Subject: Small tracked robot chassis for school robotics sets

Dear design office,

Our regional education authority is preparing a tender for robotics sets for secondary schools. We need a small tracked robot chassis, delivered assembled but without electronics, which pupils then wire and program. We expect to call off 3,000 a year.

It will be used indoors, on tiles, mats and classroom carpet. It must carry 3 kg, battery included, with the load's centre about 25 mm above a flat deck of at least 115 x 80 mm. It must also turn on the spot with that load, for up to 5 seconds in any minute. Lightly loaded on the level it should reach 0.8 m/s. Floors have cables on them, so please leave 8 mm free under the body. The sets are stored in trays, which limits each chassis to 200 mm long, 200 mm wide and 100 mm high, and it should weigh no more than 700 g.

Schools already own the electronics. The controller board is held by four M3 screws; from the first, the others lie at (1.3, 48.3), (52.1, 5.1) and (52.1, 33.0) mm. It has two motor outputs of 12 V and 2.5 A each. The battery pack measures 70 x 40 x 25 mm and must ride on the chassis without taking up deck space.

Teachers will do the repairs, with the small hand tools of a school workshop. They should be able to take up wear and mend damage with small spares.

The maker we have in mind builds model vehicles. Its presses take mouldings up to about 100 mm across, and final assembly is by hand at benches with simple jigs.

Kind regards,
Purchasing, school equipment

## Design

**What 3 kg on carpet asks of the drive**

With 3 kg aboard the robot weighs about 3.6 kg, or 35 N. Driving straight is easy. Turning on the spot is the hard case, because both tracks are dragged sideways. With a friction of 0.8 on carpet and 116 mm between the axles, the floor resists with 0.8 x 35 x 0.116 / 4 = 0.81 N m. The track centres are 131 mm apart, so each side must push 6.2 N, or 0.16 N m at a sprocket of 25.6 mm pitch radius. That is for weight spread evenly along the tracks. As it rests mainly under the wheels, and the track has losses, I allow 0.27 N m, an estimate still to be tested.

Speed limits how far I can gear down. A sprocket with 20 teeth of 8 mm pitch moves the robot 160 mm a turn, so 0.8 m/s needs 300 rpm. I choose a bought 12 V gearmotor, 33 mm across, that runs at 350 rpm free. It stalls at 2 A, within the controller's 2.5 A. I take it as good for 0.1 N m continuously and 0.4 N m at stall. A loaded turn is therefore above the continuous rating and below the peak, which the 5 seconds a minute permits. At stall the track pulls 0.4 / 0.0256 = 15.6 N. That pull sizes everything downstream, and with both runs pulling, the idler sees about 32 N.

**Two motors that do not fit end to end**

Each motor reaches 48.1 mm inward from its mounting face to the tips of its solder tags. Two on one axle line need 96.2 mm, and the frame is 82 mm wide inside. At the full 200 mm of width they would fit, with 10.8 mm between the tags for the leads. But that uses up the whole tray and puts 200 g of motors at one end.

I place them diagonally instead: the right track is driven at the front, the left at the rear. The width stays at 175 mm, the mass is balanced, and one side is the other turned half round, so both use the same pieces. The price is that one track pulls from the front and the other from the rear. They may run slightly differently, which the school's software has to trim.

**A track that a teacher can mend**

A one-piece rubber belt has fewer pieces, but one cut scraps all of it and it cannot be shortened. I use 49 nylon links a side, each 44 mm wide, on 1.2 mm stainless pins. The pin's head is pressed behind a small lip in the link. The bore is open at the far end, so a punch can drive the pin out. With the idler off its leg, the track comes free and this is done on the bench.

The idler axle slides 4.6 mm in a slot. Taking out one link shortens the wheelbase by 4 mm, so when wear has brought the axle to the slot's outer end, one link comes out and the slot takes up the rest.

At 294,000 links a year, the link is moulded complete. Slides from both edges core the pin bores, and nothing is drilled. The pins are cold-headed.

**Keeping the track on its wheels**

The sprocket has two tooth rings, 30 mm apart. The outer one drives a lug at the link's edge, the inner one works through a window. Two rings on one moulding would trap the steel of a plain two-part mould between them, so the sprocket is two ABS halves, keyed and cemented.

The idler is a double wheel of 47.4 mm, also two cemented ABS halves. Each link has two guide horns that run between the halves, one horn 0.5 mm from each half.

**From motor shaft to sprocket**

A turned aluminium coupling slides onto the 5 mm shaft until it stops on the shaft's end, which sets the track's line. An M3 set screw holds it on the flat. Its 12 mm hexagon drives the sprocket, and crush ribs in the plastic take up the play.

One M4 screw holds the sprocket on. At 1.5 N m it clamps with about 1.5 / (0.2 x 0.004) = 1.9 kN, too much to leave on ABS. So a 6.5 mm pilot on the coupling passes through both sprocket floors, and the washer seats on metal.

The track's centre is 22.5 mm outside the motor's front bush. With half the robot's weight on one wheel, 18 N, and the stall pull across it, the load is 23.8 N. It bends the 5 mm shaft there at 23.8 x 22.5 / 12.3 = 44 MPa. Even doubled by the notch at the end of the flat, that is well under the 200 MPa or so that steel endures in rotating bending.

**The idler axle**

Two 685 ball bearings run on a stainless sleeve, which an M3 bolt clamps to the frame. The track pull lies between the bearings. With 18 N of weight across it the load is 36.7 N, which tips the sleeve's foot with 36.7 x 22.5 = 826 N mm. The foot is 10 mm across. On a full seat, with 0.95 kN in the bolt, it would start to lift at about 1,250 N mm, but the slot takes about a quarter of the seat and brings that down to about 700 N mm, so one edge can lift when the track is fully stalled. Tipping it right over takes 950 x 4.4 = 4,180 N mm. The sleeve therefore needs a wider foot before release, and whether the idler then stays square at stall is to be tested.

**Frame and deck**

A moulded tub would be 140 mm long, beyond the maker's presses. The frame is 2 mm aluminium 5052, laser-cut, with two bends that leave four legs. It is tumbled and anodised.

The deck is 2.5 mm acrylic, 132 x 91 mm, laser-cut, on four stock brass posts of 30 mm. It is wider than the gap between the tracks, so it has to stand above them, and it clears the cleats by 21 mm. The same 30 mm takes the 25 mm battery pack, which lies between the posts, held by a strap through the frame's lengthwise slots. The deck reaches 42 mm beyond the front posts. With 30 N on that edge the bending stress is 30 x 42 / 87.7 = 14 MPa at the post holes. The holes' edges may see three times that, 43 MPa: acrylic breaks at about 70, but crazes in time above about 10. Spread over the deck, the load gives 2.3 MPa, or 7 at the edges. The axles at that end then carry 31 N, which bends the frame's top at the same posts at 31 x 38.5 / 47.5 = 25 MPa, where 5052 yields at about 160.

The deck's four screw heads stand 3 mm above it, and a load would rock on them. A 3 mm mat of firm rubber, die-cut and self-adhesive, therefore covers the deck. It has holes for the heads, which end level with it, and for the board's screws.

**Wiring**

The solder tags face inward. The school solders two leads to each motor and brings them up through the frame's slots to the board. The board needs spacers, as the deck screws' bare heads lie level with the mat beneath it. Fuse and main switch are the school's.

**Order of assembly**

1. Fit the posts while the underside is free, then the motors, screwed from outside the legs.
2. Fit the couplings and set screws, then the cemented sprockets and their centre screws.
3. Build each idler on its bolt and fit it to its leg.
4. Pin the links into a band in a jig, wrap it round the wheels, close it with the last link and press in its two pins with pliers.
5. Slide the idlers to set the sag, and tighten the lock nuts to 1.0 N m.
6. Lay the deck on its posts, stick the mat on it, and screw it down lightly through the mat's holes, as acrylic cracks.

For service, the deck comes off with four screws, and tension needs one key and one spanner.

**Check against the brief**

- Length: met. 175 mm, and 177 mm with both idlers slid right out.
- Width: met, 175 mm.
- Height: met, 84.6 mm over the deck screws.
- Mass: met by estimate for the pieces drawn. The pieces add up to about 600 g, 42 g of it the mat, above my own aim of 500 g but below 700 g. Whether the skids and thermal switches keep within the other 100 g is to be checked.
- Floor clearance: met, 10.6 mm under the legs and 12.6 mm under the motors.
- Deck, board and battery: met. The mat gives a flat 132 x 91 mm, level with the four screw heads that would stand 3 mm above a bare deck. The school adds the battery's strap.
- Payload of 3 kg: met by calculation in deck, frame and axles for level driving, with the load spread out. If it may stand for long on the front edge, the deck must be 2 mm aluminium, like the frame. The idlers' seats at stall stay open until the sleeves have their wider foot, and are to be tested.
- Speed: met by calculation at 12 V. It is 0.93 m/s free, and about 0.84 m/s at the 0.04 N m I estimate for level running with the full load, while the brief asks for 0.8 m/s only lightly loaded. It has yet to be measured with the school's board and battery.
- Current: met at stall, 2 A, but missed unless the school's program stops the motors before it reverses them. A sudden reversal at full speed would draw nearly 4 A. Question to the buyer, to be answered before release: does the board limit its outputs by itself? If not, each motor needs a current limiter in its leads, as a weaker motor that reverses within 2.5 A would stall at about 0.4 x 2.5 / 4 = 0.25 N m, too little for a turn on carpet.
- Turning on the spot with 3 kg: to be tested. At 5 seconds a minute on carpet I estimate 0.49 A r.m.s. against 0.58 A at the continuous rating, but both torque ratings are estimates. Much longer turns will overheat the motors, and the margin is for 12 V only. Protection against that is missed: before release each motor needs a thermal switch on its can, wired into one of its leads, that cuts it off before it burns a hand, and keeps it off until the supply is switched off, so that a jammed track does not restart by itself. Its temperature is still to be found by stalling the motor, and must save the winding too, which heats well ahead of the can.
- Repair with hand tools: to be tested, above all how often a link's lip survives a change of pin.
- Volume of 3,000 a year: the processes suit it, but the press hours for 294,000 links and the bench hours for pinning them have yet to be worked out with the maker. Cost is not costed.

The main weakness is stability. With 3 kg centred 25 mm above the mat it tips at about 0.55 g, and the motors can pull 2 x 15.6 / 35 = 0.9 g. The school's program must ramp to full speed over 0.4 s or more and keep below 0.5 m/s among obstacles. Pupils write that program, so protection against tipping is missed: before release the frame also needs a skid at each end, within the 200 mm of length, to catch it before 3 kg lands on someone's fingers. Reach and height have to be worked out, clear of cables, and tested at full pull and against an obstacle at full speed.

The model that follows has no skids, thermal switches, current limiters or wider sleeve feet yet.

design.py (build123d, millimetres) builds the pieces and their assembly, and ends with product, the parts list, where each made piece names the folder of its shop programs. Its other words: bodies: what moves as one, the first standing still; joins: how the copies of a body hold; joints: a tree, each at 0 in the pose drawn; loops: pins that close a linkage; couples: gears, screws, belts and cables; rolls: how it runs on the floor; cables: drawn only; order: each copy with the way it comes from, and how far; show: about six seconds of the product at work; along: threaded on before the wire is fixed; carries: the load of its use; yearly: how many are made in a year; spec: the ratings, loads, sizes and flows of such a product; drives: what moves each axis; tools: tool points with their payload. Part 1 of 2:

FILE: design.py
"""Small tracked robot chassis: a bent aluminium frame, two 33 mm gearmotors, two link tracks and an acrylic deck."""
from math import acos, atan2, cos, degrees, hypot, pi, radians, sin, sqrt, tan

from build123d import *


# Threads, holes and fits
M3, M3_PITCH, M3_CLEAR = 3, 0.5, 3.4
M4, M4_PITCH = 4, 0.7
SPARE_HOLE = 3.2
LEAD_IN, DRILL_POINT = 0.3, 118
DRAFT, WALL, RIB, ROOT_R, FIT = 1, 1.6, 1.2, 0.6, 0.1  # of the mouldings
SHUT_OFF, CORE_DRAFT = 3, 0.5  # draft where steel shuts on steel, and on core pins
SLIP, CEMENT_GAP = 0.2, 0.1  # play across a moulded seat, and across a cemented one
CRUSH_R, CRUSH, CRUSH_TIP = 0.3, 0.04, 0.8  # crush ribs in a seat: radius, how far they are flattened, lead-in

# Track and wheelbase
WIDTH = 175
PITCH, TEETH, LINKS = 8, 20, 49
TOOTH_ANGLE = 360 / TEETH
PITCH_R = PITCH / 2 / sin(radians(TOOTH_ANGLE / 2))
AXLE_Y = (LINKS - TEETH) * PITCH / 4
EDGE_X = WIDTH / 2  # outer edge of a track

# Track link: X from the outer edge inward, Y from its own pin toward its fingers, Z out of the loop
LINK_W, BARREL_L, KNUCKLE_R = 44, 41.5, 1.75
PLATE_T, PLATE_ROOT, WEB_END, TREAD_RIB = 1.2, 1, 5.6, 0.7
WEB_RIB_Y, WEB_RIB_H = 4.5, 1.2
CLEAT_W, CLEAT_H, CLEAT_END_H, CLEAT_DRAFT = 2.7, 3.5, 1.4, 2
CLEAT_RUN_OUT, CLEAT_RUN_IN = 8, 3.5  # its curved ends
NOTCH_W, NOTCH_DEPTH = 2.4, 0.7
CLEAT_SLOTS, CLEAT_SLOT_W = [(1.2, 4), (38.8, 40.7)], 1
DIMPLE_X, DIMPLE_D, DIMPLE_DEPTH = 23.4, 1.3, 0.15
FINGER_FIRST, FINGER_PITCH = 6.5, 10
FINGERS = [FINGER_FIRST + i * FINGER_PITCH for i in range(4)]
FINGER_ROOT, FINGER_TIP, FINGER_NECK, HINGE_PLAY = 6.4, 3.6, 5.8, 0.2
POCKET_W, POCKET_R = FINGER_TIP + 2 * HINGE_PLAY + FIT, KNUCKLE_R + HINGE_PLAY  # at the height of the pin
WINDOW_X = FINGERS[2] + FINGER_PITCH / 2
BRIDGE_L, BRIDGE_W, BRIDGE_LOW, BRIDGE_TOP = 6.4, 1, 1.5, 2.4
TAB_W, TAB_RIB_X, TAB_RIB_H = 3.6, 41.2, 1
HORN_X, HORN_Y, HORN_T, HORN_W, HORN_H, HORN_ROUND = 10.3, 3.6, 1.6, 3.2, 6.5, 1.1
LOW_HORN_H, GUIDE_PLAY = 4.5, 0.5  # a second, low horn runs along the inner idler half
PIN_D, PIN_L, PIN_POINT, PIN_POINT_L = 1.2, 40.5, 0.6, 1.2
PIN_HEAD_D, PIN_HEAD_L, PIN_NECK, PIN_SUNK = 1.6, 2.5, 0.4, 0.7  # the head is knurled, and held to +-0.02
HEAD_SEAT, LIP_D, LIP_RAMP = 1.55, 1.48, 0.15  # a lip closes behind the head; one ground core pin holds both to +-0.02
BARREL_BORE, FINGER_BORE = 1.3, 1.4  # at their narrow ends
BARREL_Y, FINGER_Y = (BARREL_BORE - PIN_D) / 2, PITCH - (FINGER_BORE - PIN_D) / 2  # set in by their play, so that a taut track has the pitch
BEND_OUT, BEND_IN = 8, 48  # what a free hinge allows, degrees
AXLE_Z = PITCH_R + CLEAT_H

# Frame: top face at Z = 0
FRAME_L, FRAME_W, SHEET = 140, 86, 2
BEND_R = 2  # as tight as the alloy bends
LEG_L, LEG_H, LEG_CORNER, AXLE_DROP = 40, 38.5, 4, 20
FRAME_Z = AXLE_Z + AXLE_DROP
LEG_OUT = FRAME_W / 2
LEG_IN = LEG_OUT - SHEET
WAIST = 2 * (LEG_IN - BEND_R)
POST_X, POST_REAR, POST_FRONT = 30.5, 62.5, -19.5
POSTS = [(s * POST_X, y) for y in (POST_FRONT, POST_REAR) for s in (1, -1)]
FRAME_HOLES = [(9.5, 0.5), (-9.5, 0.5), (28, -7), (-20, -7)]
SIDE_SLOT_X, SIDE_SLOT_Y, SIDE_SLOT_L, SIDE_SLOT_W = 28.5, 41, 31, 4
CROSS_SLOT_Y, CROSS_SLOT_PITCH, CROSS_SLOT_W = 35, 9.2, 3.6
CROSS_SLOTS = [(0, 40), (2, 28), (2, 20), (2, 12)]  # middle and length, from the inside out
TENSION_SLOT, TENSION_W, TENSION_IN = 7.6, 3.2, 1.1  # length, width, middle from the axle: the axle slides 4.6, more than the 4 of one link
IDLER_LEG_HOLES = [(45, AXLE_DROP), (36, 29)]  # from the middle, below the top

# Deck and posts
DECK_L, DECK_W, DECK_T, DECK_CORNER, DECK_Y = 132, 91, 2.5, 4, 4.5
MAT_T, MAT_HOLE, MAT_HEAD_HOLE = 3, 4, 7  # as thick as the deck screws' heads are high
DECK_FIELD_Y, DECK_FIELD_PITCH, DECK_SPARE_Y = -25, (15, 17), 42
UNO_AT = (23.5, 58.5)
UNO_HOLES = [(0, 0), (-1.3, -48.3), (-52.1, -5.1), (-52.1, -33)]  # Arduino Uno mounting pattern
POST_H, POST_AF, STUD_L = 30, 4.7, 6  # the stock M3 standoff
POST_THREAD, RELIEF_D, RELIEF_L = 7, 2.3, 1
DECK_Z = FRAME_Z + POST_H

# Gearmotor 33GB-520: its face at Z = 0, the output shaft on the Z axis, the can's axis toward +X
GEARBOX_D, GEARBOX_L, CAN_D, CAN_L, SHAFT_OFFSET = 33, 17, 32.4, 21.5, 7
CASE_NOTCH_W, CASE_NOTCH_L, CASE_EDGE = 4.5, 2.2, 0.5
CAN_SHOULDER, CAN_BAND_L, CAN_BAND_STEP, STAKE_W, STAKE_L, STAKES = 1.2, 4, 0.15, 1.4, 0.8, 4
CAP_L, CAP_BOSS_D, CAP_BOSS_L, CAP_GAP_ARC, CAP_GAP_DEPTH = 2.8, 7.4, 3.8, 90, 1.6
TAG_SPAN, TAG_W, TAG_T, TAG_L, TAG_EYE, TAG_PAD = 24, 3.2, 0.4, 6.8, (2.6, 1.4), (2.6, 5.4, 0.8)
SHAFT_D, SHAFT_L, SHAFT_FLAT, FLAT_L, SHAFT_END = 5, 14, 4.5, 11, 0.8
NOSE_D, NOSE_L, NOSE_HOLE, MOUNT_SPAN = 8, 2, 8.3, 20
CASE_WALL, CASE_FRONT, BASE_T, CAN_WALL = 0.9, 3, 2.5, 0.8
STAGES = [(0.4, 12, 30), (0.4, 11, 30), (0.5, 11, 30)]  # module, pinion and wheel from the motor on: 18.6 to 1
MESH_TOPS, GEAR_W, GEAR_SHIFT, BACKLASH = [-11.7, -8.2, -4.2], 2.5, 0.3, 0.06
GEAR_2_OFF, SPINDLE_D, SPINDLE_SEAT, RUN = 6.5, 2, 1.5, 0.04
TAIL_D, TAIL_BUSH_D, TAIL_ROOT = 3, 5, 0.2  # the output shaft's rear journal, in an oiled bush
MAGNET_BORE, MAGNET_L, MAGNET_ARC, MAGNET_Z = 23.4, 12, 130, -26.5
ROTOR_D, STACK_L, POLES, POLE_W, SHOE_T, SHOE_ARC, CORE_D = 22.6, 8, 3, 3.6, 1.6, 100, 6.5
COIL_IN, COIL_OUT, COIL_T = 4, 8.4, 2.2
COMMUTATOR_D, COMMUTATOR_L, BRUSH_L, MOTOR_BUSH_D, MOTOR_BUSH_L = 5, 4.5, 3, 5, 2.5
CAN_END = -GEARBOX_L - CAN_L

# Coupling: from its inner end at Z = 0
HUB_GAP, COUPLING_D = 1.3, 11.8
HEX_END, HEX_AF, HEX_L, HEX_CHAMFER = 20, 12, 10, 1.2  # the 12 mm wheel hexagon of model cars
PILOT_D, FLOOR_T = 6.5, 2  # a pilot passes the floors of both sprocket halves and takes the hub screw's clamp
DRILLED_D, REAM_SHORT, SET_SCREW_Z, HUB_THREAD, HUB_DRILLED = 4.8, 0.5, 4, 8.5, 10
COUPLING_L = HEX_END + 2 * FLOOR_T
COUPLING_X = LEG_OUT + HUB_GAP
BORE_L = LEG_IN + SHAFT_L - COUPLING_X  # the shaft's end stops on the floor of the bore
HEX_END_X = COUPLING_X + HEX_END

# Sprocket: each half has the outer face of its tooth ring at Z = 0
RING_T, RING_X = 2.6, EDGE_X - 0.2
TIP_R, SEAT_R, FLANK, TIP_ROUND = 27.8, 1.85, 28, 0.6
RIM_R, RIM_L = 18.3, 4.5
GROOVE_IN, GROOVE_OUT, GROOVE_DEPTH, RING_BOLT_D, RING_BOLT_ROUND = 19.8, 22.8, 0.5, 1.4, 0.5
SPOKES, SPOKE_ROOT, SPOKE_T, SPOKE_BULGE, SPOKE_SUNK, SPOKE_BLEND = 10, 2.2, 1.3, 1, 0.4, 0.8
HUB_R, HUB_SUNK, HUB_L, HUB_BORE, HUB_STEP_R, HUB_STEP = 10.5, 3.7, 5, 10.6, 7.7, 0.4
PIP_D, PIP_H, PIP_SPOKE = 1.4, 1, 2
COLLAR_L, KEY_W, HEX_RIB_OFF, HEX_RIB_L = 4, 1.6, 2.4, 6
INNER_TIP_R, INNER_RIM_R, RIBS = 26.4, 21.5, 6
INNER_RING_X = EDGE_X - WINDOW_X + RING_T / 2
JOINT_X = HEX_END_X + FLOOR_T  # where the halves meet
TUBE_R, PILOT_HOLE = HUB_BORE / 2 + WALL, PILOT_D + SLIP

# Idler: the outer half has its face at Z = 0, the inner half the outer face of its web
IDLER_R = PITCH_R - KNUCKLE_R - FIT
IDLER_X, OUTER_RIM_L, RIM_FACE, RIM_EDGE = 84, 5.5, 3, 0.8
DISH_STEP, DISH_DEPTH, IDLER_STEP_R, IDLER_BORE = 0.5, 2.8, 7.8, 9
HUB_BOLTS, HUB_BOLT_R, HUB_BOLT_AF, HUB_BOLT_H = 6, 6.2, 1.5, 1.1
INNER_WHEEL_X, INNER_RIM_L = 51.5, 12
LOW_HORN_X = EDGE_X - INNER_WHEEL_X - INNER_RIM_L - GUIDE_PLAY - HORN_T / 2
IDLER_WEB_X, IDLER_RIB_H = 61, 3
SPIGOT_D = IDLER_BORE + 2 * WALL
SOCKET_L = IDLER_X - DISH_DEPTH - HUB_STEP - WALL - IDLER_WEB_X  # the inner half's hub reaches the back of the dish
SPIGOT_L = 6  # it ends well short of the bearing, so that no cement reaches the seat
BEARING_BORE, BEARING_D, BEARING_W = 5, 11, 5  # ball bearing 685, shielded and greased for life
INNER_RING_D, OUTER_RING_D, SHIELD_SUNK = 6.9, 9.1, 0.3
SEAT_D, ABUTMENT_D = BEARING_D + FIT, 9.8
SLEEVE_L, SLEEVE_BORE, JOURNAL_D, JOURNAL_LEAD, END_PLAY = 27, 3.2, 4.98, (0.15, 0.5), 0.15
SPACER_D, SPACER_L, SHOULDER_D, SHOULDER_L = 10, 6, 6.6, 1  # the shoulder meets the inner ring only
BEARING_IN_X = LEG_OUT + SPACER_L + SHOULDER_L + END_PLAY  # outer faces of the two bearings
BEARING_OUT_X = LEG_OUT + SLEEVE_L - END_PLAY

# Standard parts
CAP_HEADS = {M3: (5.5, 3, 2.5), M4: (7, 4, 3)}  # ISO 4762: across, high, key
PAN_HEAD, PAN_CROSS = (5.6, 2.4, 3.2), (3, 0.7, 1.4)  # ISO 7045: across, high, top; long, wide, deep
WASHERS = {M3: (3.2, 6, 0.5), M4: (4.3, 9, 0.8)}  # ISO 7092, which the axle nut covers, and ISO 7089
NUT_AF, NUT_H, LOCK_NUT_H, LOCK_RING_D, SET_SCREW_KEY = 5.5, 2.4, 4, 5.2, 1.5
DECK_SCREW_L, MOTOR_SCREW_L, AXLE_BOLT_L, HUB_SCREW_L, SET_SCREW_L = 8, 5, 45, 8, 4

UP = (Align.CENTER, Align.CENTER, Align.MIN)
DOWN = (Align.CENTER, Align.CENTER, Align.MAX)
STANDING = (Align.CENTER, Align.MIN)
FLIP = Rot(180, 0, 0)
SLOPE, CORE_SLOPE, SHUT_SLOPE = (tan(radians(angle)) for angle in (DRAFT, CORE_DRAFT, SHUT_OFF))
POINT_SLOPE = 1 / tan(radians(DRILL_POINT / 2))


def half_section(*corners):
    """A section for revolving, from (radius, z) corners; a third number rounds the corner."""
    with BuildSketch(Plane.XZ) as section:
        with BuildLine():
            Polyline(*[corner[:2] for corner in corners], close=True)
        make_face()
        for r, z, rounding in (corner for corner in corners if len(corner) == 3):
            fillet(section.vertices().sort_by_distance((r, z, 0))[0], rounding)
    return section.sketch


def cutout(length, width, angle=0):
    with BuildSketch() as shape:
        Circle(width / 2) if length == width else SlotOverall(length, width, rotation=angle)
    return shape.sketch


def crush_rib(length):
    """It stands on Z = 0, mostly sunk in the wall of a seat."""
    with BuildPart(mode=Mode.PRIVATE) as rib:
        revolve(half_section((0, 0), (CRUSH_R, 0), (CRUSH_R, length - CRUSH_TIP), (FIT / 2, length), (0, length)), Axis.Z)
    return rib.part


# Frame, deck and posts

def frame_top_cutouts():
    """Slots and holes of the top: (x, y, length, width, angle)."""
    cuts = [(x, y, M3_CLEAR, M3_CLEAR, 0) for x, y in POSTS + [(POST_X, -POST_REAR), (-POST_X, -POST_REAR)]]
    cuts += [(x, y, SPARE_HOLE, SPARE_HOLE, 0) for x, y in FRAME_HOLES]
    for end in (1, -1):
        cuts += [(x, end * (CROSS_SLOT_Y + i * CROSS_SLOT_PITCH), length, CROSS_SLOT_W, 0) for i, (x, length) in enumerate(CROSS_SLOTS)]
        cuts += [(side * SIDE_SLOT_X, end * SIDE_SLOT_Y, SIDE_SLOT_L, SIDE_SLOT_W, 90) for side in (1, -1)]
    return cuts


def frame_leg_cutouts():
    """Slots and holes of the two right legs: (y, depth below the top, length along y, width)."""
    cuts = [(-AXLE_Y, AXLE_DROP, NOSE_HOLE, NOSE_HOLE), (AXLE_Y - TENSION_IN, AXLE_DROP, TENSION_SLOT, TENSION_W)]
    cuts += [(SHAFT_OFFSET - AXLE_Y, AXLE_DROP + s * MOUNT_SPAN / 2, M3_CLEAR, M3_CLEAR) for s in (1, -1)]
    return cuts + [(y, depth, M3_CLEAR, M3_CLEAR) for y, depth in IDLER_LEG_HOLES]


def make_frame():
    with BuildPart() as frame:
        with BuildSketch(Plane.XZ) as outside:
            Rectangle(FRAME_W, LEG_H, align=(Align.CENTER, Align.MAX))
            fillet(outside.vertices().group_by(Axis.Y)[-1], BEND_R + SHEET)
        extrude(amount=FRAME_L / 2, both=True)
        with BuildSketch(Plane.XZ) as inside:
            with Locations((0, -SHEET)):
                Rectangle(2 * LEG_IN, LEG_H, align=(Align.CENTER, Align.MAX))
            fillet(inside.vertices().group_by(Axis.Y)[-1], BEND_R)
        extrude(amount=FRAME_L / 2, both=True, mode=Mode.SUBTRACT)
        # The waist leaves four legs
        with GridLocations(WAIST + LEG_L, 0, 2, 1):
            Box(LEG_L, FRAME_L - 2 * LEG_L, 2 * LEG_H, mode=Mode.SUBTRACT)
        fillet(frame.edges().filter_by(Axis.X).group_by(Axis.Z)[0], LEG_CORNER)
        with BuildSketch():
            for x, y, length, width, angle in frame_top_cutouts():
                add(Pos(x, y) * cutout(length, width, angle))
        extrude(amount=-SHEET, mode=Mode.SUBTRACT)
        for side in (1, -1):
            with BuildSketch(Plane((side * LEG_IN, 0, 0), x_dir=(0, side, 0), z_dir=(side, 0, 0))):
                for y, depth, length, width in frame_leg_cutouts():
                    add(Pos(y, -depth) * cutout(length, width))
            extrude(amount=SHEET, mode=Mode.SUBTRACT)
    return frame.part


def deck_holes():
    """(x, y, diameter), from the middle of the frame."""
    across, along = DECK_FIELD_PITCH
    spare = [(s * across / 2, DECK_FIELD_Y + i * along) for i in (-1, 0, 1) for s in (1, -1)]
    spare += [(UNO_AT[0] + x, UNO_AT[1] + y) for x, y in UNO_HOLES] + [(POST_X, DECK_SPARE_Y), (-POST_X, DECK_SPARE_Y)]
    return [(x, y, M3_CLEAR) for x, y in POSTS] + [(x, y, SPARE_HOLE) for x, y in spare]


def make_deck():
    with BuildPart() as deck:
        with BuildSketch():
            with Locations((0, DECK_Y)):
                RectangleRounded(DECK_W, DECK_L, DECK_CORNER)
            for x, y, d in deck_holes():
                with Locations((x, y)):
                    Circle(d / 2, mode=Mode.SUBTRACT)
        extrude(amount=DECK_T)
    return deck.part


def make_mat():
    """It covers the deck, level with the heads of the deck screws."""
    with BuildPart() as mat:
        with BuildSketch():
            with Locations((0, DECK_Y)):
                RectangleRounded(DECK_W, DECK_L, DECK_CORNER)
            for x, y, _ in deck_holes():
                with Locations((x, y)):
                    Circle((MAT_HEAD_HOLE if (x, y) in POSTS else MAT_HOLE) / 2, mode=Mode.SUBTRACT)
        extrude(amount=MAT_T)
    return mat.part


def make_post():
    r = M3 / 2
    with BuildPart() as post:
        with BuildSketch(Plane.XY.offset(-STUD_L)):
            RegularPolygon(POST_AF / 2, 6, major_radius=False)
        extrude(amount=STUD_L + POST_H)
        revolve(half_section(
            (0, -STUD_L), (r - LEAD_IN, -STUD_L), (r, LEAD_IN - STUD_L), (r, -RELIEF_L), (RELIEF_D / 2, -RELIEF_L), (RELIEF_D / 2, 0),
            (POST_AF, 0), (POST_AF, POST_H), (r, POST_H), (r, POST_H - POST_THREAD), (0, POST_H - POST_THREAD - r * POINT_SLOPE)), Axis.Z, mode=Mode.INTERSECT)
    return post.part


# Track

def finger_outline(inset, end):
    root, tip = FINGER_ROOT / 2 - inset, FINGER_TIP / 2 - inset
    with BuildSketch() as finger:
        with BuildLine():
            Polyline((-root, PLATE_ROOT), (root, PLATE_ROOT), (tip, FINGER_NECK), (-tip, FINGER_NECK), close=True)
        make_face()
        if end > FINGER_NECK:
            with Locations((0, FINGER_NECK)):
                Rectangle(2 * tip, end - FINGER_NECK, align=STANDING)
    return finger.sketch


def link_finger():
    """Drafted both ways from the parting at Z = 0, and ending in its knuckle."""
    plan = finger_outline(0, PITCH + POCKET_R)
    with BuildPart(mode=Mode.PRIVATE) as finger:
        extrude(plan, amount=POCKET_R, dir=(0, 0, 1), taper=DRAFT)
        extrude(plan, amount=POCKET_R, dir=(0, 0, -1), taper=DRAFT)
        with BuildSketch(Plane.YZ):
            with Locations((0, -PLATE_T)):
                Rectangle(PITCH, PLATE_T + KNUCKLE_R, align=Align.MIN)
            with Locations((PITCH, 0)):
                Circle(KNUCKLE_R)
        extrude(amount=FINGER_ROOT, both=True, mode=Mode.INTERSECT)
    return finger.part


def link_reliefs():
    """Pockets under the cleat for the fingers of the link before, and the room under the bridge. Both flare toward the inside of the loop,
    which leads the knuckles in and lets the core's risers shut off on a slope."""
    flare = 2 * POCKET_R * SHUT_SLOPE
    side = degrees(atan2(FINGER_NECK - PLATE_ROOT, (FINGER_ROOT - FINGER_TIP) / 2))
    window = FINGER_PITCH - FINGER_ROOT + (PITCH + BRIDGE_W - 2 * PLATE_ROOT) / tan(radians(side))
    with BuildPart(mode=Mode.PRIVATE) as reliefs:
        with BuildSketch(Plane.XY.offset(POCKET_R)), Locations(*[(x, 0) for x in FINGERS]):
            Rectangle(POCKET_W - flare, 2 * POCKET_R - flare)
        extrude(amount=-2 * POCKET_R, taper=-SHUT_OFF)
        with BuildSketch(Plane.XY.offset(BRIDGE_LOW)), Locations((WINDOW_X, PITCH / 2)):
            Trapezoid(window + HINGE_PLAY, BRIDGE_W + FIT, side, rotation=180)
        extrude(amount=-BRIDGE_LOW - POCKET_R, taper=-SHUT_OFF)
    return reliefs.part


def core_pin(y, corners):
    """A round core along X, from (radius, x) corners."""
    return Pos(0, y, 0) * Rot(0, 90, 0) * revolve(half_section((0, corners[0][1]), *corners, (0, corners[-1][1])), Axis.Z, mode=Mode.PRIVATE)


def tapered(d, tip, spans):
    """Corners of a core pin, from its tip back. It tapers through each span of plastic, and is parallel where the mould guides it."""
    corners = [(d / 2, tip)]
    for start, end in spans:
        corners += [(corners[-1][0], start), (corners[-1][0] + CORE_SLOPE * abs(end - start), end)]
    return corners


def link_cores():
    """The core pins of the outer and of the inner slide. The outer ones form a funnel where the pin enters the lug and the first knuckle."""
    pocket, knuckle = POCKET_W / 2, FINGER_TIP / 2
    first, second, third, fourth = FINGERS
    seat_end, mouth = PIN_SUNK + PIN_HEAD_L - PIN_NECK, first - knuckle
    barrel = tapered(BARREL_BORE, second - pocket / 2, [(second - pocket, first + pocket)])
    fingers = tapered(FINGER_BORE, second + POCKET_W, [(second + knuckle, second - knuckle), (first + knuckle, mouth + LEAD_IN)])
    funnel = fingers[-1][0] + LEAD_IN + FIT
    lug = [(LIP_D / 2 + LEAD_IN, 0), (LIP_D / 2, LEAD_IN), (LIP_D / 2, PIN_SUNK - LIP_RAMP), (HEAD_SEAT / 2, PIN_SUNK), (HEAD_SEAT / 2, seat_end),
           (PIN_D / 2, seat_end + PIN_NECK)]
    outer = [core_pin(0, lug), core_pin(BARREL_Y, barrel + [(barrel[-1][0], seat_end)]), core_pin(FINGER_Y, fingers + [(funnel, mouth - FIT), (funnel, 0)])]
    barrel = tapered(BARREL_BORE, second + pocket / 2, [(second + pocket, third - pocket), (third + pocket, fourth - pocket), (fourth + pocket, BARREL_L)])
    fingers = tapered(FINGER_BORE, third - POCKET_W, [(third - knuckle, third + knuckle), (fourth - knuckle, fourth + knuckle)])
    inner = [core_pin(y, corners + [(corners[-1][0], LINK_W)]) for y, corners in ((BARREL_Y, barrel), (FINGER_Y, fingers))]
    return outer, inner


def make_link():
    finger, hollow, reliefs, (outer_cores, inner_cores) = link_finger(), finger_outline(TREAD_RIB, FINGER_NECK), link_reliefs(), link_cores()
    at_fingers = [(x, 0) for x in FINGERS]
    with BuildPart() as link:
        # Plate: four fingers, the webs between the outer three, and the tab at the inner edge
        with Locations(*at_fingers):
            add(finger)
        with BuildSketch():
            with Locations((FINGERS[1], PLATE_ROOT)):
                Rectangle(2 * FINGER_PITCH, WEB_END - PLATE_ROOT, align=STANDING)
            with Locations((LINK_W, PITCH / 2)):
                Rectangle(LINK_W - FINGERS[3], TAB_W, align=(Align.MAX, Align.CENTER))
        extrude(amount=-PLATE_T, taper=DRAFT)
        # Ribs on the tread
        with BuildSketch(), Locations((FINGERS[1], WEB_RIB_Y)):
            Rectangle(2 * FINGER_PITCH, TREAD_RIB)
        extrude(amount=WEB_RIB_H, taper=DRAFT)
        with BuildSketch(), Locations((TAB_RIB_X, PITCH / 2), (LINK_W - TREAD_RIB / 2, PITCH / 2)):
            Rectangle(TREAD_RIB, TAB_W)
        extrude(amount=TAB_RIB_H, taper=DRAFT)
        # Bridge over the window of the inner tooth ring
        with BuildSketch(Plane.XY.offset(BRIDGE_LOW)), Locations((WINDOW_X, PITCH / 2)):
            Rectangle(BRIDGE_L, BRIDGE_W)
        extrude(amount=BRIDGE_TOP - BRIDGE_LOW, taper=DRAFT)
        with BuildSketch(), Locations(*at_fingers):
            add(hollow)
        extrude(amount=CLEAT_H, dir=(0, 0, 1), taper=-DRAFT, mode=Mode.SUBTRACT)
        # Cleat with four lands, on the hinge barrel, whose outer end is the lug that the outer teeth drive
        with BuildPart():
            end = BARREL_L - SLOPE * CLEAT_END_H
            with BuildSketch(Plane.XZ):
                with BuildLine():
                    Polyline((0, CLEAT_END_H), (0, 0), (BARREL_L, 0), (end, CLEAT_END_H))
                    TangentArc((BARREL_L - CLEAT_RUN_IN, CLEAT_H), (end, CLEAT_END_H), tangent=(1, 0))
                    Line((BARREL_L - CLEAT_RUN_IN, CLEAT_H), (CLEAT_RUN_OUT, CLEAT_H))
                    TangentArc((CLEAT_RUN_OUT, CLEAT_H), (0, CLEAT_END_H), tangent=(-1, 0))
                make_face()
                with Locations(*[(x, CLEAT_H) for x in FINGERS[1:]]):
                    Trapezoid(NOTCH_W, 2 * NOTCH_DEPTH, 90 - CLEAT_DRAFT, rotation=180, mode=Mode.SUBTRACT)
            extrude(amount=CLEAT_W, both=True)
            with BuildSketch(Plane.YZ):
                Trapezoid(CLEAT_W, 2 * CLEAT_H, 90 - CLEAT_DRAFT, align=STANDING)
            extrude(amount=BARREL_L, mode=Mode.INTERSECT)
        with BuildPart():
            with BuildSketch(Plane.YZ):
                Circle(KNUCKLE_R)
            extrude(amount=BARREL_L)
            with BuildSketch(Plane.XZ):
                end = BARREL_L - SLOPE * POCKET_R
                Polygon((0, -POCKET_R), (end, -POCKET_R), (BARREL_L, 0), (end, POCKET_R), (0, POCKET_R), align=None)
            extrude(amount=POCKET_R, both=True, mode=Mode.INTERSECT)
        # A slot in each curved end of the cleat, and a dimple in its middle
        with BuildSketch(Plane.XY.offset(KNUCKLE_R + FIT / 2)):
            for start, end in CLEAT_SLOTS:
                with Locations(((start + end) / 2, 0)):
                    Rectangle(end - start, CLEAT_SLOT_W)
        extrude(amount=CLEAT_H, taper=-CLEAT_DRAFT, mode=Mode.SUBTRACT)
        with Locations((DIMPLE_X, 0, CLEAT_H)):
            Cone(DIMPLE_D / 2 - DIMPLE_DEPTH, DIMPLE_D / 2, DIMPLE_DEPTH, align=DOWN, mode=Mode.SUBTRACT)
        add(reliefs, mode=Mode.SUBTRACT)
        # Guide horns, one for each half of the idler
        for x, high in ((HORN_X, HORN_H), (LOW_HORN_X, LOW_HORN_H)):
            with BuildPart():
                with BuildSketch(Plane.XY.offset(-PLATE_T)), Locations((x, HORN_Y)):
                    Rectangle(HORN_T, HORN_W)
                horn = extrude(amount=PLATE_T - high, taper=CLEAT_DRAFT)
                fillet(horn.edges().filter_by(Axis.X).group_by(Axis.Z)[0], HORN_ROUND)
        # Pin bores: tight on the head in the lug, free in the fingers
        for core in outer_cores + inner_cores:
            add(core, mode=Mode.SUBTRACT)
    return link.part


PIN_PROFILE = [(0, 0), (PIN_HEAD_D / 2, 0), (PIN_HEAD_D / 2, PIN_NECK - PIN_HEAD_L), (PIN_D / 2, -PIN_HEAD_L),
               (PIN_D / 2, PIN_POINT_L - PIN_L), (PIN_POINT / 2, -PIN_L), (0, -PIN_L)]


def make_pin():
    with BuildPart() as pin:
        revolve(half_section(*PIN_PROFILE), Axis.Z)
    return pin.part


# Sprocket

def tooth_ring(tip_r):
    """Outline with a tooth on the X axis, and seats for the links' barrels."""
    flank = radians(FLANK)
    with BuildSketch() as gap:
        with BuildLine():
            foot = Vector(PITCH_R - SEAT_R * sin(flank), SEAT_R * cos(flank))
            head = foot + Vector(cos(flank), sin(flank)) * PITCH / 2
            ThreePointArc(foot, (PITCH_R - SEAT_R, 0), (foot.X, -foot.Y))
            Polyline(foot, head, (head.X, -head.Y), (foot.X, -foot.Y))
        make_face()
    with BuildSketch() as ring:
        Circle(tip_r)
        with PolarLocations(0, TEETH, TOOTH_ANGLE / 2):
            add(gap.sketch, mode=Mode.SUBTRACT)
        fillet([v for v in ring.vertices() if hypot(v.X, v.Y) > tip_r - FIT and abs(v.Y) > FIT], TIP_ROUND)
    return ring.sketch


def spoke_outline():
    """Seen along the axle, at the back of the hub."""
    root, neck = Vector(HUB_R - WALL, -SPOKE_ROOT / 2 - FIT), Vector(RIM_R - SPOKE_BLEND, -SPOKE_T / 2 - FIT)
    flare = neck + Vector(SPOKE_BLEND + FIT, -SPOKE_BLEND)
    end = flare + Vector(WALL, 0)
    with BuildSketch() as spoke:
        with BuildLine():
            Polyline((root.X, 0), root, neck)
            TangentArc(neck, flare, tangent=neck - root)
            Polyline(flare, end, (end.X, 0), (root.X, 0))
        make_face()
        mirror(about=Plane.XZ)
    return spoke.sketch


TUBE_FOOT_R = TUBE_R - SLOPE * (RING_X - HUB_SUNK - WALL - JOINT_X)


def make_outer_sprocket():
    foot, face, back, bore = JOINT_X - RING_X, -HUB_SUNK, -HUB_SUNK - HUB_L, HUB_BORE / 2
    with BuildPart() as wheel:
        extrude(tooth_ring(TIP_R), amount=-RING_T)
        Cylinder(RIM_R + WALL / 2, RING_T, align=DOWN, mode=Mode.SUBTRACT)
        revolve(half_section((RIM_R, 0), (RIM_R + WALL, 0), (RIM_R + WALL, -RING_T), (RIM_R + WALL - SLOPE * RIM_L, -RIM_L),
                             (RIM_R - SLOPE * RIM_L, -RIM_L)), Axis.Z)
        # Groove in the face, with a domed bolt head under each tooth
        with BuildSketch():
            Circle(GROOVE_OUT)
            Circle(GROOVE_IN, mode=Mode.SUBTRACT)
        extrude(amount=-GROOVE_DEPTH, mode=Mode.SUBTRACT)
        with BuildPart(mode=Mode.PRIVATE) as head:
            revolve(half_section((0, -GROOVE_DEPTH), (RING_BOLT_D / 2, -GROOVE_DEPTH), (RING_BOLT_D / 2 - FIT, 0, RING_BOLT_ROUND), (0, 0)), Axis.Z)
        with PolarLocations((GROOVE_IN + GROOVE_OUT) / 2, TEETH):
            add(head.part)
        # Hub, cored from the back, and the tube for the centre screw
        revolve(half_section(
            (PILOT_HOLE / 2 + LEAD_IN, foot), (TUBE_FOOT_R - LEAD_IN, foot), (TUBE_FOOT_R, foot + LEAD_IN), (TUBE_R, face - WALL, ROOT_R),
            (HUB_R - WALL, face - WALL, ROOT_R), (HUB_R - WALL + SLOPE * HUB_L, back), (HUB_R + SLOPE * HUB_L, back), (HUB_R, face),
            (HUB_STEP_R, face), (HUB_STEP_R, face - HUB_STEP), (bore, face - HUB_STEP),
            (bore - SLOPE * (face - foot), foot + FLOOR_T, LEAD_IN), (PILOT_HOLE / 2, foot + FLOOR_T), (PILOT_HOLE / 2, foot + LEAD_IN)), Axis.Z)
        # Dished spokes, which narrow from the hub and blend into the rim
        with BuildPart(mode=Mode.PRIVATE) as spoke:
            inner, outer = (HUB_R - SPOKE_SUNK, face - SPOKE_SUNK), (RIM_R + SPOKE_SUNK, -SPOKE_SUNK)
            with BuildSketch(Plane.XZ):
                with BuildLine():
                    SagittaArc(inner, outer, SPOKE_BULGE)
                    Polyline(outer, (outer[0], -RIM_L), (RIM_R - SPOKE_SUNK, -RIM_L), (HUB_R + SPOKE_SUNK, back), (inner[0], back), inner)
                make_face()
            extrude(amount=SPOKE_ROOT, both=True)
            extrude(Pos(0, 0, back) * spoke_outline(), amount=-back, taper=DRAFT, mode=Mode.INTERSECT)
        with PolarLocations(0, SPOKES):
            add(spoke.part)
        # A pip on the hub marks one spoke
        with Locations(Rot(0, 0, PIP_SPOKE * 360 / SPOKES) * Pos(HUB_R - PIP_D / 2 - FIT, 0, face)):
            Cone(PIP_D / 2, PIP_D / 2 - FIT, PIP_H, align=UP)
        # Two keys clock it to the inner half
        key_l = face - WALL - foot
        with BuildSketch(Plane.XY.offset(face - WALL)), PolarLocations((bore + HUB_R) / 2, 2):
            Rectangle(HUB_R - bore - WALL, KEY_W + SLOPE * key_l)
        extrude(amount=-key_l, taper=DRAFT / 2)
    return wheel.part


def make_inner_sprocket():
    floor, top, web = HEX_END_X - INNER_RING_X, JOINT_X - INNER_RING_X, WALL - RING_T
    rise, seat = top + COLLAR_L, TUBE_FOOT_R + CEMENT_GAP / 2
    hub_r = (HEX_AF + SLIP) / sqrt(3) + WALL
    hub_foot_r, mouth = hub_r + SLOPE * (rise - web), seat + SLOPE * COLLAR_L
    grip = crush_rib(HEX_RIB_L)
    with BuildPart() as wheel:
        extrude(tooth_ring(INNER_TIP_R), amount=-RING_T)
        Cylinder(INNER_RIM_R, RING_T, align=DOWN, mode=Mode.SUBTRACT)
        revolve(half_section(
            (PILOT_HOLE / 2, -RING_T), (INNER_RIM_R, -RING_T), (INNER_RIM_R, 0), (INNER_RIM_R + web, web, ROOT_R), (hub_foot_r, web, ROOT_R),
            (hub_r, rise), (mouth + LEAD_IN, rise), (mouth, rise - LEAD_IN), (seat, top), (PILOT_HOLE / 2, top)), Axis.Z)
        with BuildPart(mode=Mode.PRIVATE) as rib:
            with BuildSketch(Plane.XZ):
                Polygon((hub_r - LEAD_IN, web), (INNER_RIM_R - WALL, web), (hub_r - LEAD_IN, floor), align=None)
            extrude(amount=WALL, both=True)
            with BuildSketch(Plane.YZ), Locations((0, web)):
                Trapezoid(RIB, top - web, 90 - DRAFT / 2, align=STANDING)
            extrude(amount=TIP_R, mode=Mode.INTERSECT)
        with PolarLocations(0, RIBS, 30):
            add(rib.part)
        # Socket for the coupling's hexagon; two crush ribs on each flat take up its play
        with BuildSketch(Plane.XY.offset(floor)):
            RegularPolygon((HEX_AF + SLIP) / 2, 6, major_radius=False, rotation=30)
        extrude(amount=-RING_T - floor, taper=-CORE_DRAFT, mode=Mode.SUBTRACT)
        with PolarLocations(HEX_AF / 2 - CRUSH + CRUSH_R, 6), Locations(*[Pos(0, s * HEX_RIB_OFF, floor) * FLIP for s in (1, -1)]):
            add(grip)
        with Locations((0, 0, -RING_T)):
            Cone(hub_r - RIB, HEX_AF / 2, hub_r - RIB - HEX_AF / 2, align=UP, mode=Mode.SUBTRACT)
        # Notches for the outer half's keys
        with BuildSketch(Plane.XY.offset(top)):
            Rectangle(2 * hub_foot_r, KEY_W + CEMENT_GAP)
        extrude(amount=COLLAR_L, taper=-DRAFT, mode=Mode.SUBTRACT)
    return wheel.part


def make_coupling():
    r, bore, drilled, corner = COUPLING_D / 2, SHAFT_D / 2, DRILLED_D / 2, HEX_AF / sqrt(3) + FIT
    pilot, core, step = PILOT_D / 2, (M4 - M4_PITCH) / 2, HEX_END - HEX_L
    thread_end, hole_end = COUPLING_L - HUB_THREAD, COUPLING_L - HUB_DRILLED
    with BuildPart() as coupling:
        with BuildSketch():
            RegularPolygon(HEX_AF / 2, 6, major_radius=False)
        extrude(amount=COUPLING_L)
        revolve(half_section(
            (bore + LEAD_IN, 0), (r - LEAD_IN, 0), (r, LEAD_IN), (r, step), (corner, step), (corner, HEX_END - HEX_CHAMFER),
            (corner - HEX_CHAMFER, HEX_END), (pilot, HEX_END), (pilot, COUPLING_L - LEAD_IN), (pilot - LEAD_IN, COUPLING_L),
            (M4 / 2, COUPLING_L), (M4 / 2, thread_end), (core, thread_end), (core, hole_end), (0, hole_end - core * POINT_SLOPE),
            (0, BORE_L), (drilled, BORE_L), (drilled, BORE_L - REAM_SHORT), (bore, BORE_L - REAM_SHORT), (bore, LEAD_IN)), Axis.Z, mode=Mode.INTERSECT)
        with BuildSketch(Plane.XZ), Locations((0, SET_SCREW_Z)):
            Circle(M3 / 2)
        extrude(amount=-COUPLING_D, mode=Mode.SUBTRACT)
    return coupling.part


# Idler

SPIGOT_END = -DISH_DEPTH - HUB_STEP - WALL - SPIGOT_L


def make_outer_idler():
    bore, spigot, dish_r, hub = IDLER_BORE / 2, SPIGOT_D / 2, IDLER_R - RIM_FACE, -DISH_DEPTH - HUB_STEP
    under, lean = hub - WALL, SLOPE * OUTER_RIM_L
    tip = spigot - SLOPE * (SPIGOT_L - LEAD_IN)
    with BuildPart() as wheel:
        revolve(half_section(
            (bore - SLOPE * (hub - SPIGOT_END), SPIGOT_END), (tip - LEAD_IN, SPIGOT_END), (tip, SPIGOT_END + LEAD_IN), (spigot, under, LEAD_IN),
            (IDLER_STEP_R, under), (IDLER_R - WALL - lean, -DISH_STEP - WALL, LEAD_IN), (IDLER_R - WALL, -OUTER_RIM_L), (IDLER_R, -OUTER_RIM_L),
            (IDLER_R - lean, -RIM_EDGE), (IDLER_R - RIM_EDGE, 0), (dish_r, 0), (dish_r - LEAD_IN, -DISH_STEP),
            (IDLER_STEP_R, -DISH_DEPTH), (IDLER_STEP_R, hub), (bore, hub)), Axis.Z)
        with BuildSketch(Plane.XY.offset(hub)), PolarLocations(HUB_BOLT_R, HUB_BOLTS):
            RegularPolygon(HUB_BOLT_AF / 2, 6, major_radius=False, rotation=30)
        extrude(amount=HUB_BOLT_H, taper=2 * DRAFT)
    return wheel.part


def make_inner_idler():
    low, high = INNER_WHEEL_X - IDLER_WEB_X, INNER_WHEEL_X + INNER_RIM_L - IDLER_WEB_X
    foot, top = BEARING_IN_X - IDLER_WEB_X, BEARING_OUT_X - IDLER_WEB_X
    floor_in, floor_out = foot + BEARING_W, top - BEARING_W
    seat, ledge, socket, rim = SEAT_D / 2, ABUTMENT_D / 2, (SPIGOT_D + CEMENT_GAP) / 2, IDLER_R - WALL
    mouth, hub = seat + CORE_SLOPE * BEARING_W, seat + WALL + SLIP
    grip = crush_rib(BEARING_W - 2 * LEAD_IN)
    with BuildPart() as wheel:
        revolve(half_section(
            (ledge, 0), (ledge - CORE_SLOPE * floor_in, floor_in), (seat, floor_in), (mouth, foot + LEAD_IN), (mouth + LEAD_IN, foot), (hub, foot),
            (hub - SLOPE * foot, -WALL, ROOT_R), (rim + SLOPE * low, -WALL, ROOT_R), (rim, low), (IDLER_R - RIM_EDGE, low),
            (IDLER_R + SLOPE * low, low + RIM_EDGE), (IDLER_R, 0), (IDLER_R - SLOPE * high, high - RIM_EDGE), (IDLER_R - RIM_EDGE, high),
            (rim, high), (rim - SLOPE * high, 0, ROOT_R), (socket + WALL, 0, ROOT_R), (socket + WALL - SLOPE * SOCKET_L, SOCKET_L),
            (socket + LEAD_IN, SOCKET_L), (socket, SOCKET_L - LEAD_IN), (socket - SLOPE * (SOCKET_L - top), top + LEAD_IN),
            (mouth, top), (seat, floor_out), (ledge + CORE_SLOPE * floor_out, floor_out)), Axis.Z)
        with BuildSketch(Plane.XY.offset(-WALL)), PolarLocations((IDLER_R + seat) / 2, RIBS):
            Rectangle(rim - seat, RIB)
        extrude(amount=-IDLER_RIB_H, taper=DRAFT)
        # The seats are clear of the bearings, and only crush ribs grip them, with about 5 MPa round the hub
        with PolarLocations(BEARING_D / 2 - CRUSH + CRUSH_R, RIBS), Locations(Pos(0, 0, floor_in) * FLIP, Pos(0, 0, floor_out)):
            add(grip)
    return wheel.part


def make_sleeve():
    bore, r, spacer, shoulder, (lead, lead_l) = SLEEVE_BORE / 2, JOURNAL_D / 2, SPACER_D / 2, SHOULDER_D / 2, JOURNAL_LEAD
    with BuildPart() as sleeve:
        revolve(half_section((bore, 0), (spacer - LEAD_IN, 0), (spacer, LEAD_IN), (spacer, SPACER_L - LEAD_IN), (spacer - LEAD_IN, SPACER_L),
                             (shoulder, SPACER_L), (shoulder, SPACER_L + SHOULDER_L), (r, SPACER_L + SHOULDER_L), (r, SLEEVE_L - lead_l),
                             (r - lead, SLEEVE_L), (bore, SLEEVE_L)), Axis.Z)
    return sleeve.part


# The parts of the bought gearmotor

def gear_axes():
    """Axes of the rotor, the two stepped gears and the output shaft."""
    def corner(near, far, opposite):
        return degrees(acos((near ** 2 + far ** 2 - opposite ** 2) / (2 * near * far)))

    first, second, third = (m * (pinion + wheel) / 2 for m, pinion, wheel in STAGES)
    rotor = Vector(SHAFT_OFFSET, 0)
    to_2 = 180 - corner(SHAFT_OFFSET, GEAR_2_OFF, third)
    to_1 = to_2 - corner(GEAR_2_OFF, first, second)
    return [rotor, rotor + Vector(first, 0).rotate(Axis.Z, to_1), rotor + Vector(GEAR_2_OFF, 0).rotate(Axis.Z, to_2), Vector(0, 0)]


GEAR_AXES = gear_axes()
MESH_WAYS = [degrees(atan2((b - a).Y, (b - a).X)) for a, b in zip(GEAR_AXES, GEAR_AXES[1:])]
RATIOS = [wheel / pinion for _, pinion, wheel in STAGES]
GEAR_ROOM_TOP, GEAR_ROOM_FLOOR = -CASE_FRONT, BASE_T - GEARBOX_L
MOUNTS = [(SHAFT_OFFSET, s * MOUNT_SPAN / 2) for s in (1, -1)]


def spur_outline(module, teeth, shift, toward):
    """20 degree involute teeth, one of which points toward that angle."""
    pressure, pitch_r = radians(20), module * teeth / 2
    base, tip, root = pitch_r * cos(pressure), pitch_r + module * (1 + shift), pitch_r - module * (1.25 - shift)
    half = (pi / 2 + 2 * shift * tan(pressure) - BACKLASH / 2 / module) / teeth + tan(pressure) - pressure
    start = max(base, root + FIT)

    def point(r, tooth, side):
        roll = acos(min(base / r, 1))
        angle = radians(toward) + 2 * pi * tooth / teeth + side * (half - tan(roll) + roll)
        return r * cos(angle), r * sin(angle)

    with BuildSketch() as gear:
        with BuildLine():
            for i in range(teeth):
                for side in (-1, 1):
                    ThreePointArc(*[point(r, i, side) for r in (start, (start + tip) / 2, tip)])
                Line(point(tip, i, -1), point(tip, i, 1))
                Polyline(point(start, i, 1), point(root, i, 1), point(root, i + 1, -1), point(start, i + 1, -1))
        make_face()
    return gear.sketch


def pinion_outline(stage):
    module, teeth, _ = STAGES[stage]
    return Pos(0, 0, MESH_TOPS[stage]) * spur_outline(module, teeth, GEAR_SHIFT, MESH_WAYS[stage])


def wheel_outline(stage, turn=0):
    module, _, teeth = STAGES[stage]
    return Pos(0, 0, MESH_TOPS[stage]) * spur_outline(module, teeth, -GEAR_SHIFT, MESH_WAYS[stage] + 180 + 180 / teeth - turn)


def make_gear_case():
    r = GEARBOX_D / 2
    with BuildPart() as case:
        with Locations(GEAR_AXES[0]):
            Cylinder(r, GEARBOX_L, align=DOWN)
        chamfer(case.edges().filter_by(GeomType.CIRCLE), CASE_EDGE)
        with BuildSketch(Plane.XY.offset(GEAR_ROOM_TOP)), Locations(GEAR_AXES[0]):
            Circle(r - CASE_WALL)
        extrude(amount=-GEARBOX_L, mode=Mode.SUBTRACT)
        with Locations((SHAFT_OFFSET, r), (SHAFT_OFFSET, -r)):
            Box(CASE_NOTCH_W, 2 * CASE_NOTCH_L, CASE_NOTCH_L, align=DOWN, mode=Mode.SUBTRACT)
        Hole(NOSE_D / 2)
        with Locations(*MOUNTS):
            Hole(M3 / 2, CASE_FRONT)
        with BuildSketch(Plane.XY.offset(GEAR_ROOM_TOP)), Locations(*GEAR_AXES[1:3]):
            Circle(SPINDLE_D / 2)
        extrude(amount=SPINDLE_SEAT, mode=Mode.SUBTRACT)
    return case.part


def make_output_bush():
    with BuildPart() as bush:
        with BuildSketch(Plane.XY.offset(NOSE_L)):
            Circle(NOSE_D / 2)
            Circle(SHAFT_D / 2 + RUN / 2, mode=Mode.SUBTRACT)
        extrude(amount=MESH_TOPS[2] + FIT - NOSE_L)
        chamfer(bush.edges().group_by(Axis.Z)[-1].sort_by(SortBy.RADIUS)[-1], LEAD_IN)
    return bush.part


def make_gear_base():
    """The plate on the can, with the fixed spindles of the stepped gears."""
    with BuildPart() as base:
        with BuildSketch(Plane.XY.offset(GEAR_ROOM_FLOOR)):
            with Locations(GEAR_AXES[0]):
                Circle(GEARBOX_D / 2 - CASE_WALL)
                Circle(CAP_BOSS_D / 2, mode=Mode.SUBTRACT)
        extrude(amount=-BASE_T)
        Hole(TAIL_BUSH_D / 2)
        with BuildSketch(Plane.XY.offset(GEAR_ROOM_FLOOR)), Locations(*GEAR_AXES[1:3]):
            Circle(SPINDLE_D / 2)
        extrude(amount=GEAR_ROOM_TOP - GEAR_ROOM_FLOOR + SPINDLE_SEAT)
    return base.part


def make_tail_bush():
    bore, r = TAIL_D / 2 + RUN / 2, TAIL_BUSH_D / 2
    with BuildPart() as bush:
        revolve(half_section((bore + TAIL_ROOT, 0), (r, 0), (r, -BASE_T), (bore, -BASE_T), (bore, -TAIL_ROOT)), Axis.Z)
    return bush.part


def make_stepped_gear(stage):
    with BuildPart() as gear:
        extrude(wheel_outline(stage), amount=GEAR_W, dir=(0, 0, -1))
        extrude(pinion_outline(stage + 1), amount=MESH_TOPS[stage + 1] - MESH_TOPS[stage], dir=(0, 0, -1))
        with BuildSketch(Plane.XY.offset(GEAR_ROOM_TOP - FIT)):
            Circle(SPINDLE_D / 2 + LEAD_IN)
        extrude(amount=GEAR_ROOM_FLOOR - GEAR_ROOM_TOP + 2 * FIT)
        Hole(SPINDLE_D / 2 + RUN)
    return gear.part

def make_output_shaft():
    """It keeps its full diameter from bush to bush."""
    with BuildPart() as shaft:
        r, shoulder, tail = SHAFT_D / 2, GEAR_ROOM_FLOOR + FIT, FIT - GEARBOX_L
        revolve(half_section((0, SHAFT_L), (r - SHAFT_END, SHAFT_L), (r, SHAFT_L - SHAFT_END), (r, shoulder), (TAIL_D / 2, shoulder, TAIL_ROOT),
                             (TAIL_D / 2, tail), (0, tail)), Axis.Z)
        extrude(wheel_outline(2, SPROCKET_TURN), amount=GEAR_W, dir=(0, 0, -1))
        with Locations((SHAFT_FLAT - r, 0, SHAFT_L)):
            Box(SHAFT_D, SHAFT_D, FLAT_L, align=(Align.MIN, Align.CENTER, Align.MAX), mode=Mode.SUBTRACT)
    return shaft.part


def make_motor_can():
    r, front, boss, band = CAN_D / 2, -GEARBOX_L, CAP_BOSS_D / 2, CAN_END + CAN_BAND_L
    with BuildPart() as can:
        revolve(half_section((r - CAN_BAND_STEP, CAN_END), (r - CAN_BAND_STEP, band), (r, band), (r, front, CAN_SHOULDER), (boss, front),
                             (boss, GEAR_ROOM_FLOOR), (MOTOR_BUSH_D / 2, GEAR_ROOM_FLOOR), (MOTOR_BUSH_D / 2, front - CAN_WALL),
                             (r - CAN_WALL, front - CAN_WALL, CAN_SHOULDER - CAN_WALL), (r - CAN_WALL, CAN_END)), Axis.Z)
        # Nicks in the rim stake the end cap
        with Locations((0, 0, CAN_END)), PolarLocations(r, STAKES, 180 / STAKES):
            Box(4 * CAN_WALL, STAKE_W, STAKE_L, align=UP, mode=Mode.SUBTRACT)
    return can.part


def make_motor_bush():
    with BuildPart() as bush:
        Cylinder(MOTOR_BUSH_D / 2, MOTOR_BUSH_L, align=DOWN)
        Hole(SPINDLE_D / 2 + RUN / 2)
    return bush.part


def make_magnet():
    with BuildPart() as magnet:
        inner, outer, top, foot = MAGNET_BORE / 2, CAN_D / 2 - CAN_WALL, MAGNET_Z + MAGNET_L / 2, MAGNET_Z - MAGNET_L / 2
        revolve(Rot(0, 0, -MAGNET_ARC / 2) * half_section((inner, foot), (outer, foot), (outer, top), (inner, top)), Axis.Z, MAGNET_ARC)
    return magnet.part


REAR_BUSH_Z = CAN_END - CAP_L
COMMUTATOR_Z = REAR_BUSH_Z + FIT + COMMUTATOR_L / 2


def make_armature():
    """Shaft, thrust collar, three-pole stack and pinion."""
    r, top, foot = ROTOR_D / 2, MAGNET_Z + STACK_L / 2, MAGNET_Z - STACK_L / 2
    with BuildPart() as armature:
        with BuildSketch(Plane.XY.offset(top)):
            Circle(CORE_D / 2)
            with PolarLocations((r - SHOE_T / 2) / 2, POLES):
                Rectangle(r - SHOE_T / 2, POLE_W)
        extrude(amount=-STACK_L)
        for i in range(POLES):
            shoe = half_section((r - SHOE_T, foot), (r, foot), (r, top), (r - SHOE_T, top))
            revolve(Rot(0, 0, i * 360 / POLES - SHOE_ARC / 2) * shoe, Axis.Z, SHOE_ARC)
        collar, tail = GEAR_ROOM_FLOOR - MOTOR_BUSH_L - FIT, REAR_BUSH_Z - MOTOR_BUSH_L
        revolve(half_section((0, MESH_TOPS[0]), (SPINDLE_D / 2, MESH_TOPS[0]), (SPINDLE_D / 2, collar), (SPINDLE_D, collar), (SPINDLE_D, top),
                             (SPINDLE_D / 2, top), (SPINDLE_D / 2, tail), (0, tail)), Axis.Z)
        extrude(pinion_outline(0), amount=GEAR_W, dir=(0, 0, -1))
    return armature.part


def make_winding():
    with BuildPart() as winding:
        with BuildSketch(Plane.YZ.offset(COIL_IN)), Locations((0, MAGNET_Z)):
            RectangleRounded(POLE_W + 2 * COIL_T, STACK_L + 2 * COIL_T, COIL_T)
            Rectangle(POLE_W, STACK_L, mode=Mode.SUBTRACT)
        extrude(amount=COIL_OUT - COIL_IN)
    return winding.part


def make_commutator():
    with BuildPart() as commutator:
        Cylinder(COMMUTATOR_D / 2, COMMUTATOR_L)
        Hole(SPINDLE_D / 2)
        with PolarLocations(COMMUTATOR_D / 2, POLES, 180 / POLES):
            Box(2 * TAG_T, LEAD_IN, COMMUTATOR_L, mode=Mode.SUBTRACT)
    return commutator.part


def make_end_cap():
    r, back, bore = CAN_D / 2, CAN_END - CAP_L, MOTOR_BUSH_D / 2
    spigot, boss = r - CAN_WALL, back - CAP_BOSS_L
    with BuildPart() as cap:
        revolve(half_section((0, boss), (CAP_BOSS_D / 2, boss), (CAP_BOSS_D / 2, back), (r, back), (r, CAN_END), (spigot, CAN_END),
                             (spigot, CAN_END + WALL), (spigot - WALL, CAN_END + WALL), (spigot - WALL, back + RIB), (bore + LEAD_IN, back + RIB),
                             (bore + LEAD_IN, back), (bore, back), (bore, back - MOTOR_BUSH_L - LEAD_IN), (0, back - MOTOR_BUSH_L - LEAD_IN)), Axis.Z)
        # The flange is cut back at the top, and each tag stands in a pad
        gap = half_section((r - CAP_GAP_DEPTH, back), (r, back), (r, CAN_END), (r - CAP_GAP_DEPTH, CAN_END))
        revolve(Rot(0, 0, 90 - CAP_GAP_ARC / 2) * gap, Axis.Z, CAP_GAP_ARC, mode=Mode.SUBTRACT)
        with Locations((0, 0, back)), PolarLocations(TAG_SPAN / 2, 2):
            Box(*TAG_PAD, align=DOWN)
        with PolarLocations(TAG_SPAN / 2, 2):
            Box(TAG_T, TAG_W, -2 * boss, mode=Mode.SUBTRACT)
    return cap.part


def make_tag():
    """Solder tag, with the leaf that carries its brush to the commutator."""
    tip, top = CAN_END - CAP_L - TAG_L, CAN_END + WALL - LEAD_IN
    leaf = top - TAG_W / 2
    with BuildPart() as tag:
        with BuildSketch(Plane.YZ.offset(TAG_SPAN / 2)):
            with Locations((0, (tip + top) / 2)):
                RectangleRounded(TAG_W, top - tip, TAG_W / 4)
            with Locations((0, tip + TAG_W * 0.7)):
                SlotOverall(*TAG_EYE, rotation=90, mode=Mode.SUBTRACT)
        extrude(amount=TAG_T / 2, both=True)
        with Locations((TAG_SPAN / 2, 0, leaf + TAG_T)):
            Box(TAG_SPAN / 2 - COMMUTATOR_D / 2 - BRUSH_L, TAG_T, WALL, align=(Align.MAX, Align.CENTER, Align.CENTER))
        with Locations((COMMUTATOR_D / 2, 0, leaf + TAG_T)):
            Box(BRUSH_L, WALL, WALL, align=(Align.MIN, Align.CENTER, Align.CENTER))
    return tag.part


# Standard parts

def shank(d, length):
    return [(0, -length), (d / 2 - LEAD_IN, -length), (d / 2, LEAD_IN - length), (d / 2, 0)]


def make_cap_screw(d, length):
    across, high, key = CAP_HEADS[d]
    with BuildPart() as screw:
        revolve(half_section(*shank(d, length), (across / 2, 0), (across / 2, high - LEAD_IN), (across / 2 - LEAD_IN, high), (0, high)), Axis.Z)
        with BuildSketch(Plane.XY.offset(high)):
            RegularPolygon(key / 2, 6, major_radius=False)
        extrude(amount=-high / 2, mode=Mode.SUBTRACT)
    return screw.part


def make_motor_screw():
    (across, high, top), (long, wide, deep) = PAN_HEAD, PAN_CROSS
    with BuildPart() as screw:
        revolve(half_section(*shank(M3, MOTOR_SCREW_L), (across / 2, 0), (across / 2, high / 2), (top / 2, high), (0, high)), Axis.Z)
        with BuildSketch(Plane.XY.offset(high)):
            Rectangle(long, wide)
            Rectangle(wide, long)
        extrude(amount=-deep, mode=Mode.SUBTRACT)
    return screw.part


def make_set_screw():
    with BuildPart() as screw:
        revolve(half_section(*shank(M3, SET_SCREW_L), (0, 0)), Axis.Z)
        with BuildSketch():
            RegularPolygon(SET_SCREW_KEY / 2, 6, major_radius=False)
        extrude(amount=-SET_SCREW_KEY, mode=Mode.SUBTRACT)
    return screw.part


def make_nut(locking=False):
    bore, flat, corner, ring = M3 / 2, NUT_AF / 2, NUT_AF / sqrt(3) + FIT, LOCK_RING_D / 2
    with BuildPart() as nut:
        with BuildSketch():
            RegularPolygon(flat, 6, major_radius=False)
        extrude(amount=NUT_H)
        revolve(half_section((bore, 0), (flat, 0), (corner, LEAD_IN), (corner, NUT_H - LEAD_IN), (flat, NUT_H), (bore, NUT_H)), Axis.Z, mode=Mode.INTERSECT)
        if locking:
            revolve(half_section((bore, NUT_H), (ring, NUT_H), (ring, LOCK_NUT_H - LEAD_IN), (ring - LEAD_IN, LOCK_NUT_H), (bore, LOCK_NUT_H)), Axis.Z)
    return nut.part


def make_washer(d):
    bore, outside, thick = WASHERS[d]
    with BuildPart() as washer:
        with BuildSketch():
            Circle(outside / 2)
            Circle(bore / 2, mode=Mode.SUBTRACT)
        extrude(amount=thick)
    return washer.part


def make_inner_ring():
    bore, r = BEARING_BORE / 2, INNER_RING_D / 2
    with BuildPart() as ring:
        revolve(half_section((bore, 0), (r, 0), (r, BEARING_W), (bore, BEARING_W)), Axis.Z)
    return ring.part


def make_outer_ring():
    """With the balls and both shields."""
    bore, land, r, far = (INNER_RING_D + FIT) / 2, OUTER_RING_D / 2, BEARING_D / 2, BEARING_W - SHIELD_SUNK
    with BuildPart() as ring:
        revolve(half_section((bore, SHIELD_SUNK), (land, SHIELD_SUNK), (land, 0), (r, 0), (r, BEARING_W), (land, BEARING_W), (land, far), (bore, far)), Axis.Z)
    return ring.part


# Places are given for the right side, which is driven at the front; the left side is the same, turned half round
SIDES = {"right": Rot(0, 0, 0), "left": Rot(0, 0, 180)}
SPROCKET_TURN = 90  # a tooth and the set screw point up


def both(*places):
    return [side * place for side in SIDES.values() for place in places]


def on_axle(x, y, turn=0):
    """Z outward along an axle, X along the robot, then turned about the axle."""
    return Location(Plane((x, y, AXLE_Z), x_dir=(0, 1, 0), z_dir=(1, 0, 0))) * Rot(0, 0, turn)


def on_sprocket(x):
    return on_axle(x, -AXLE_Y, SPROCKET_TURN)


def on_idler(x):
    return on_axle(x, AXLE_Y, 90)


MOTOR_AT = on_axle(LEG_IN, -AXLE_Y)
CAN_AT = MOTOR_AT * Pos(GEAR_AXES[0])
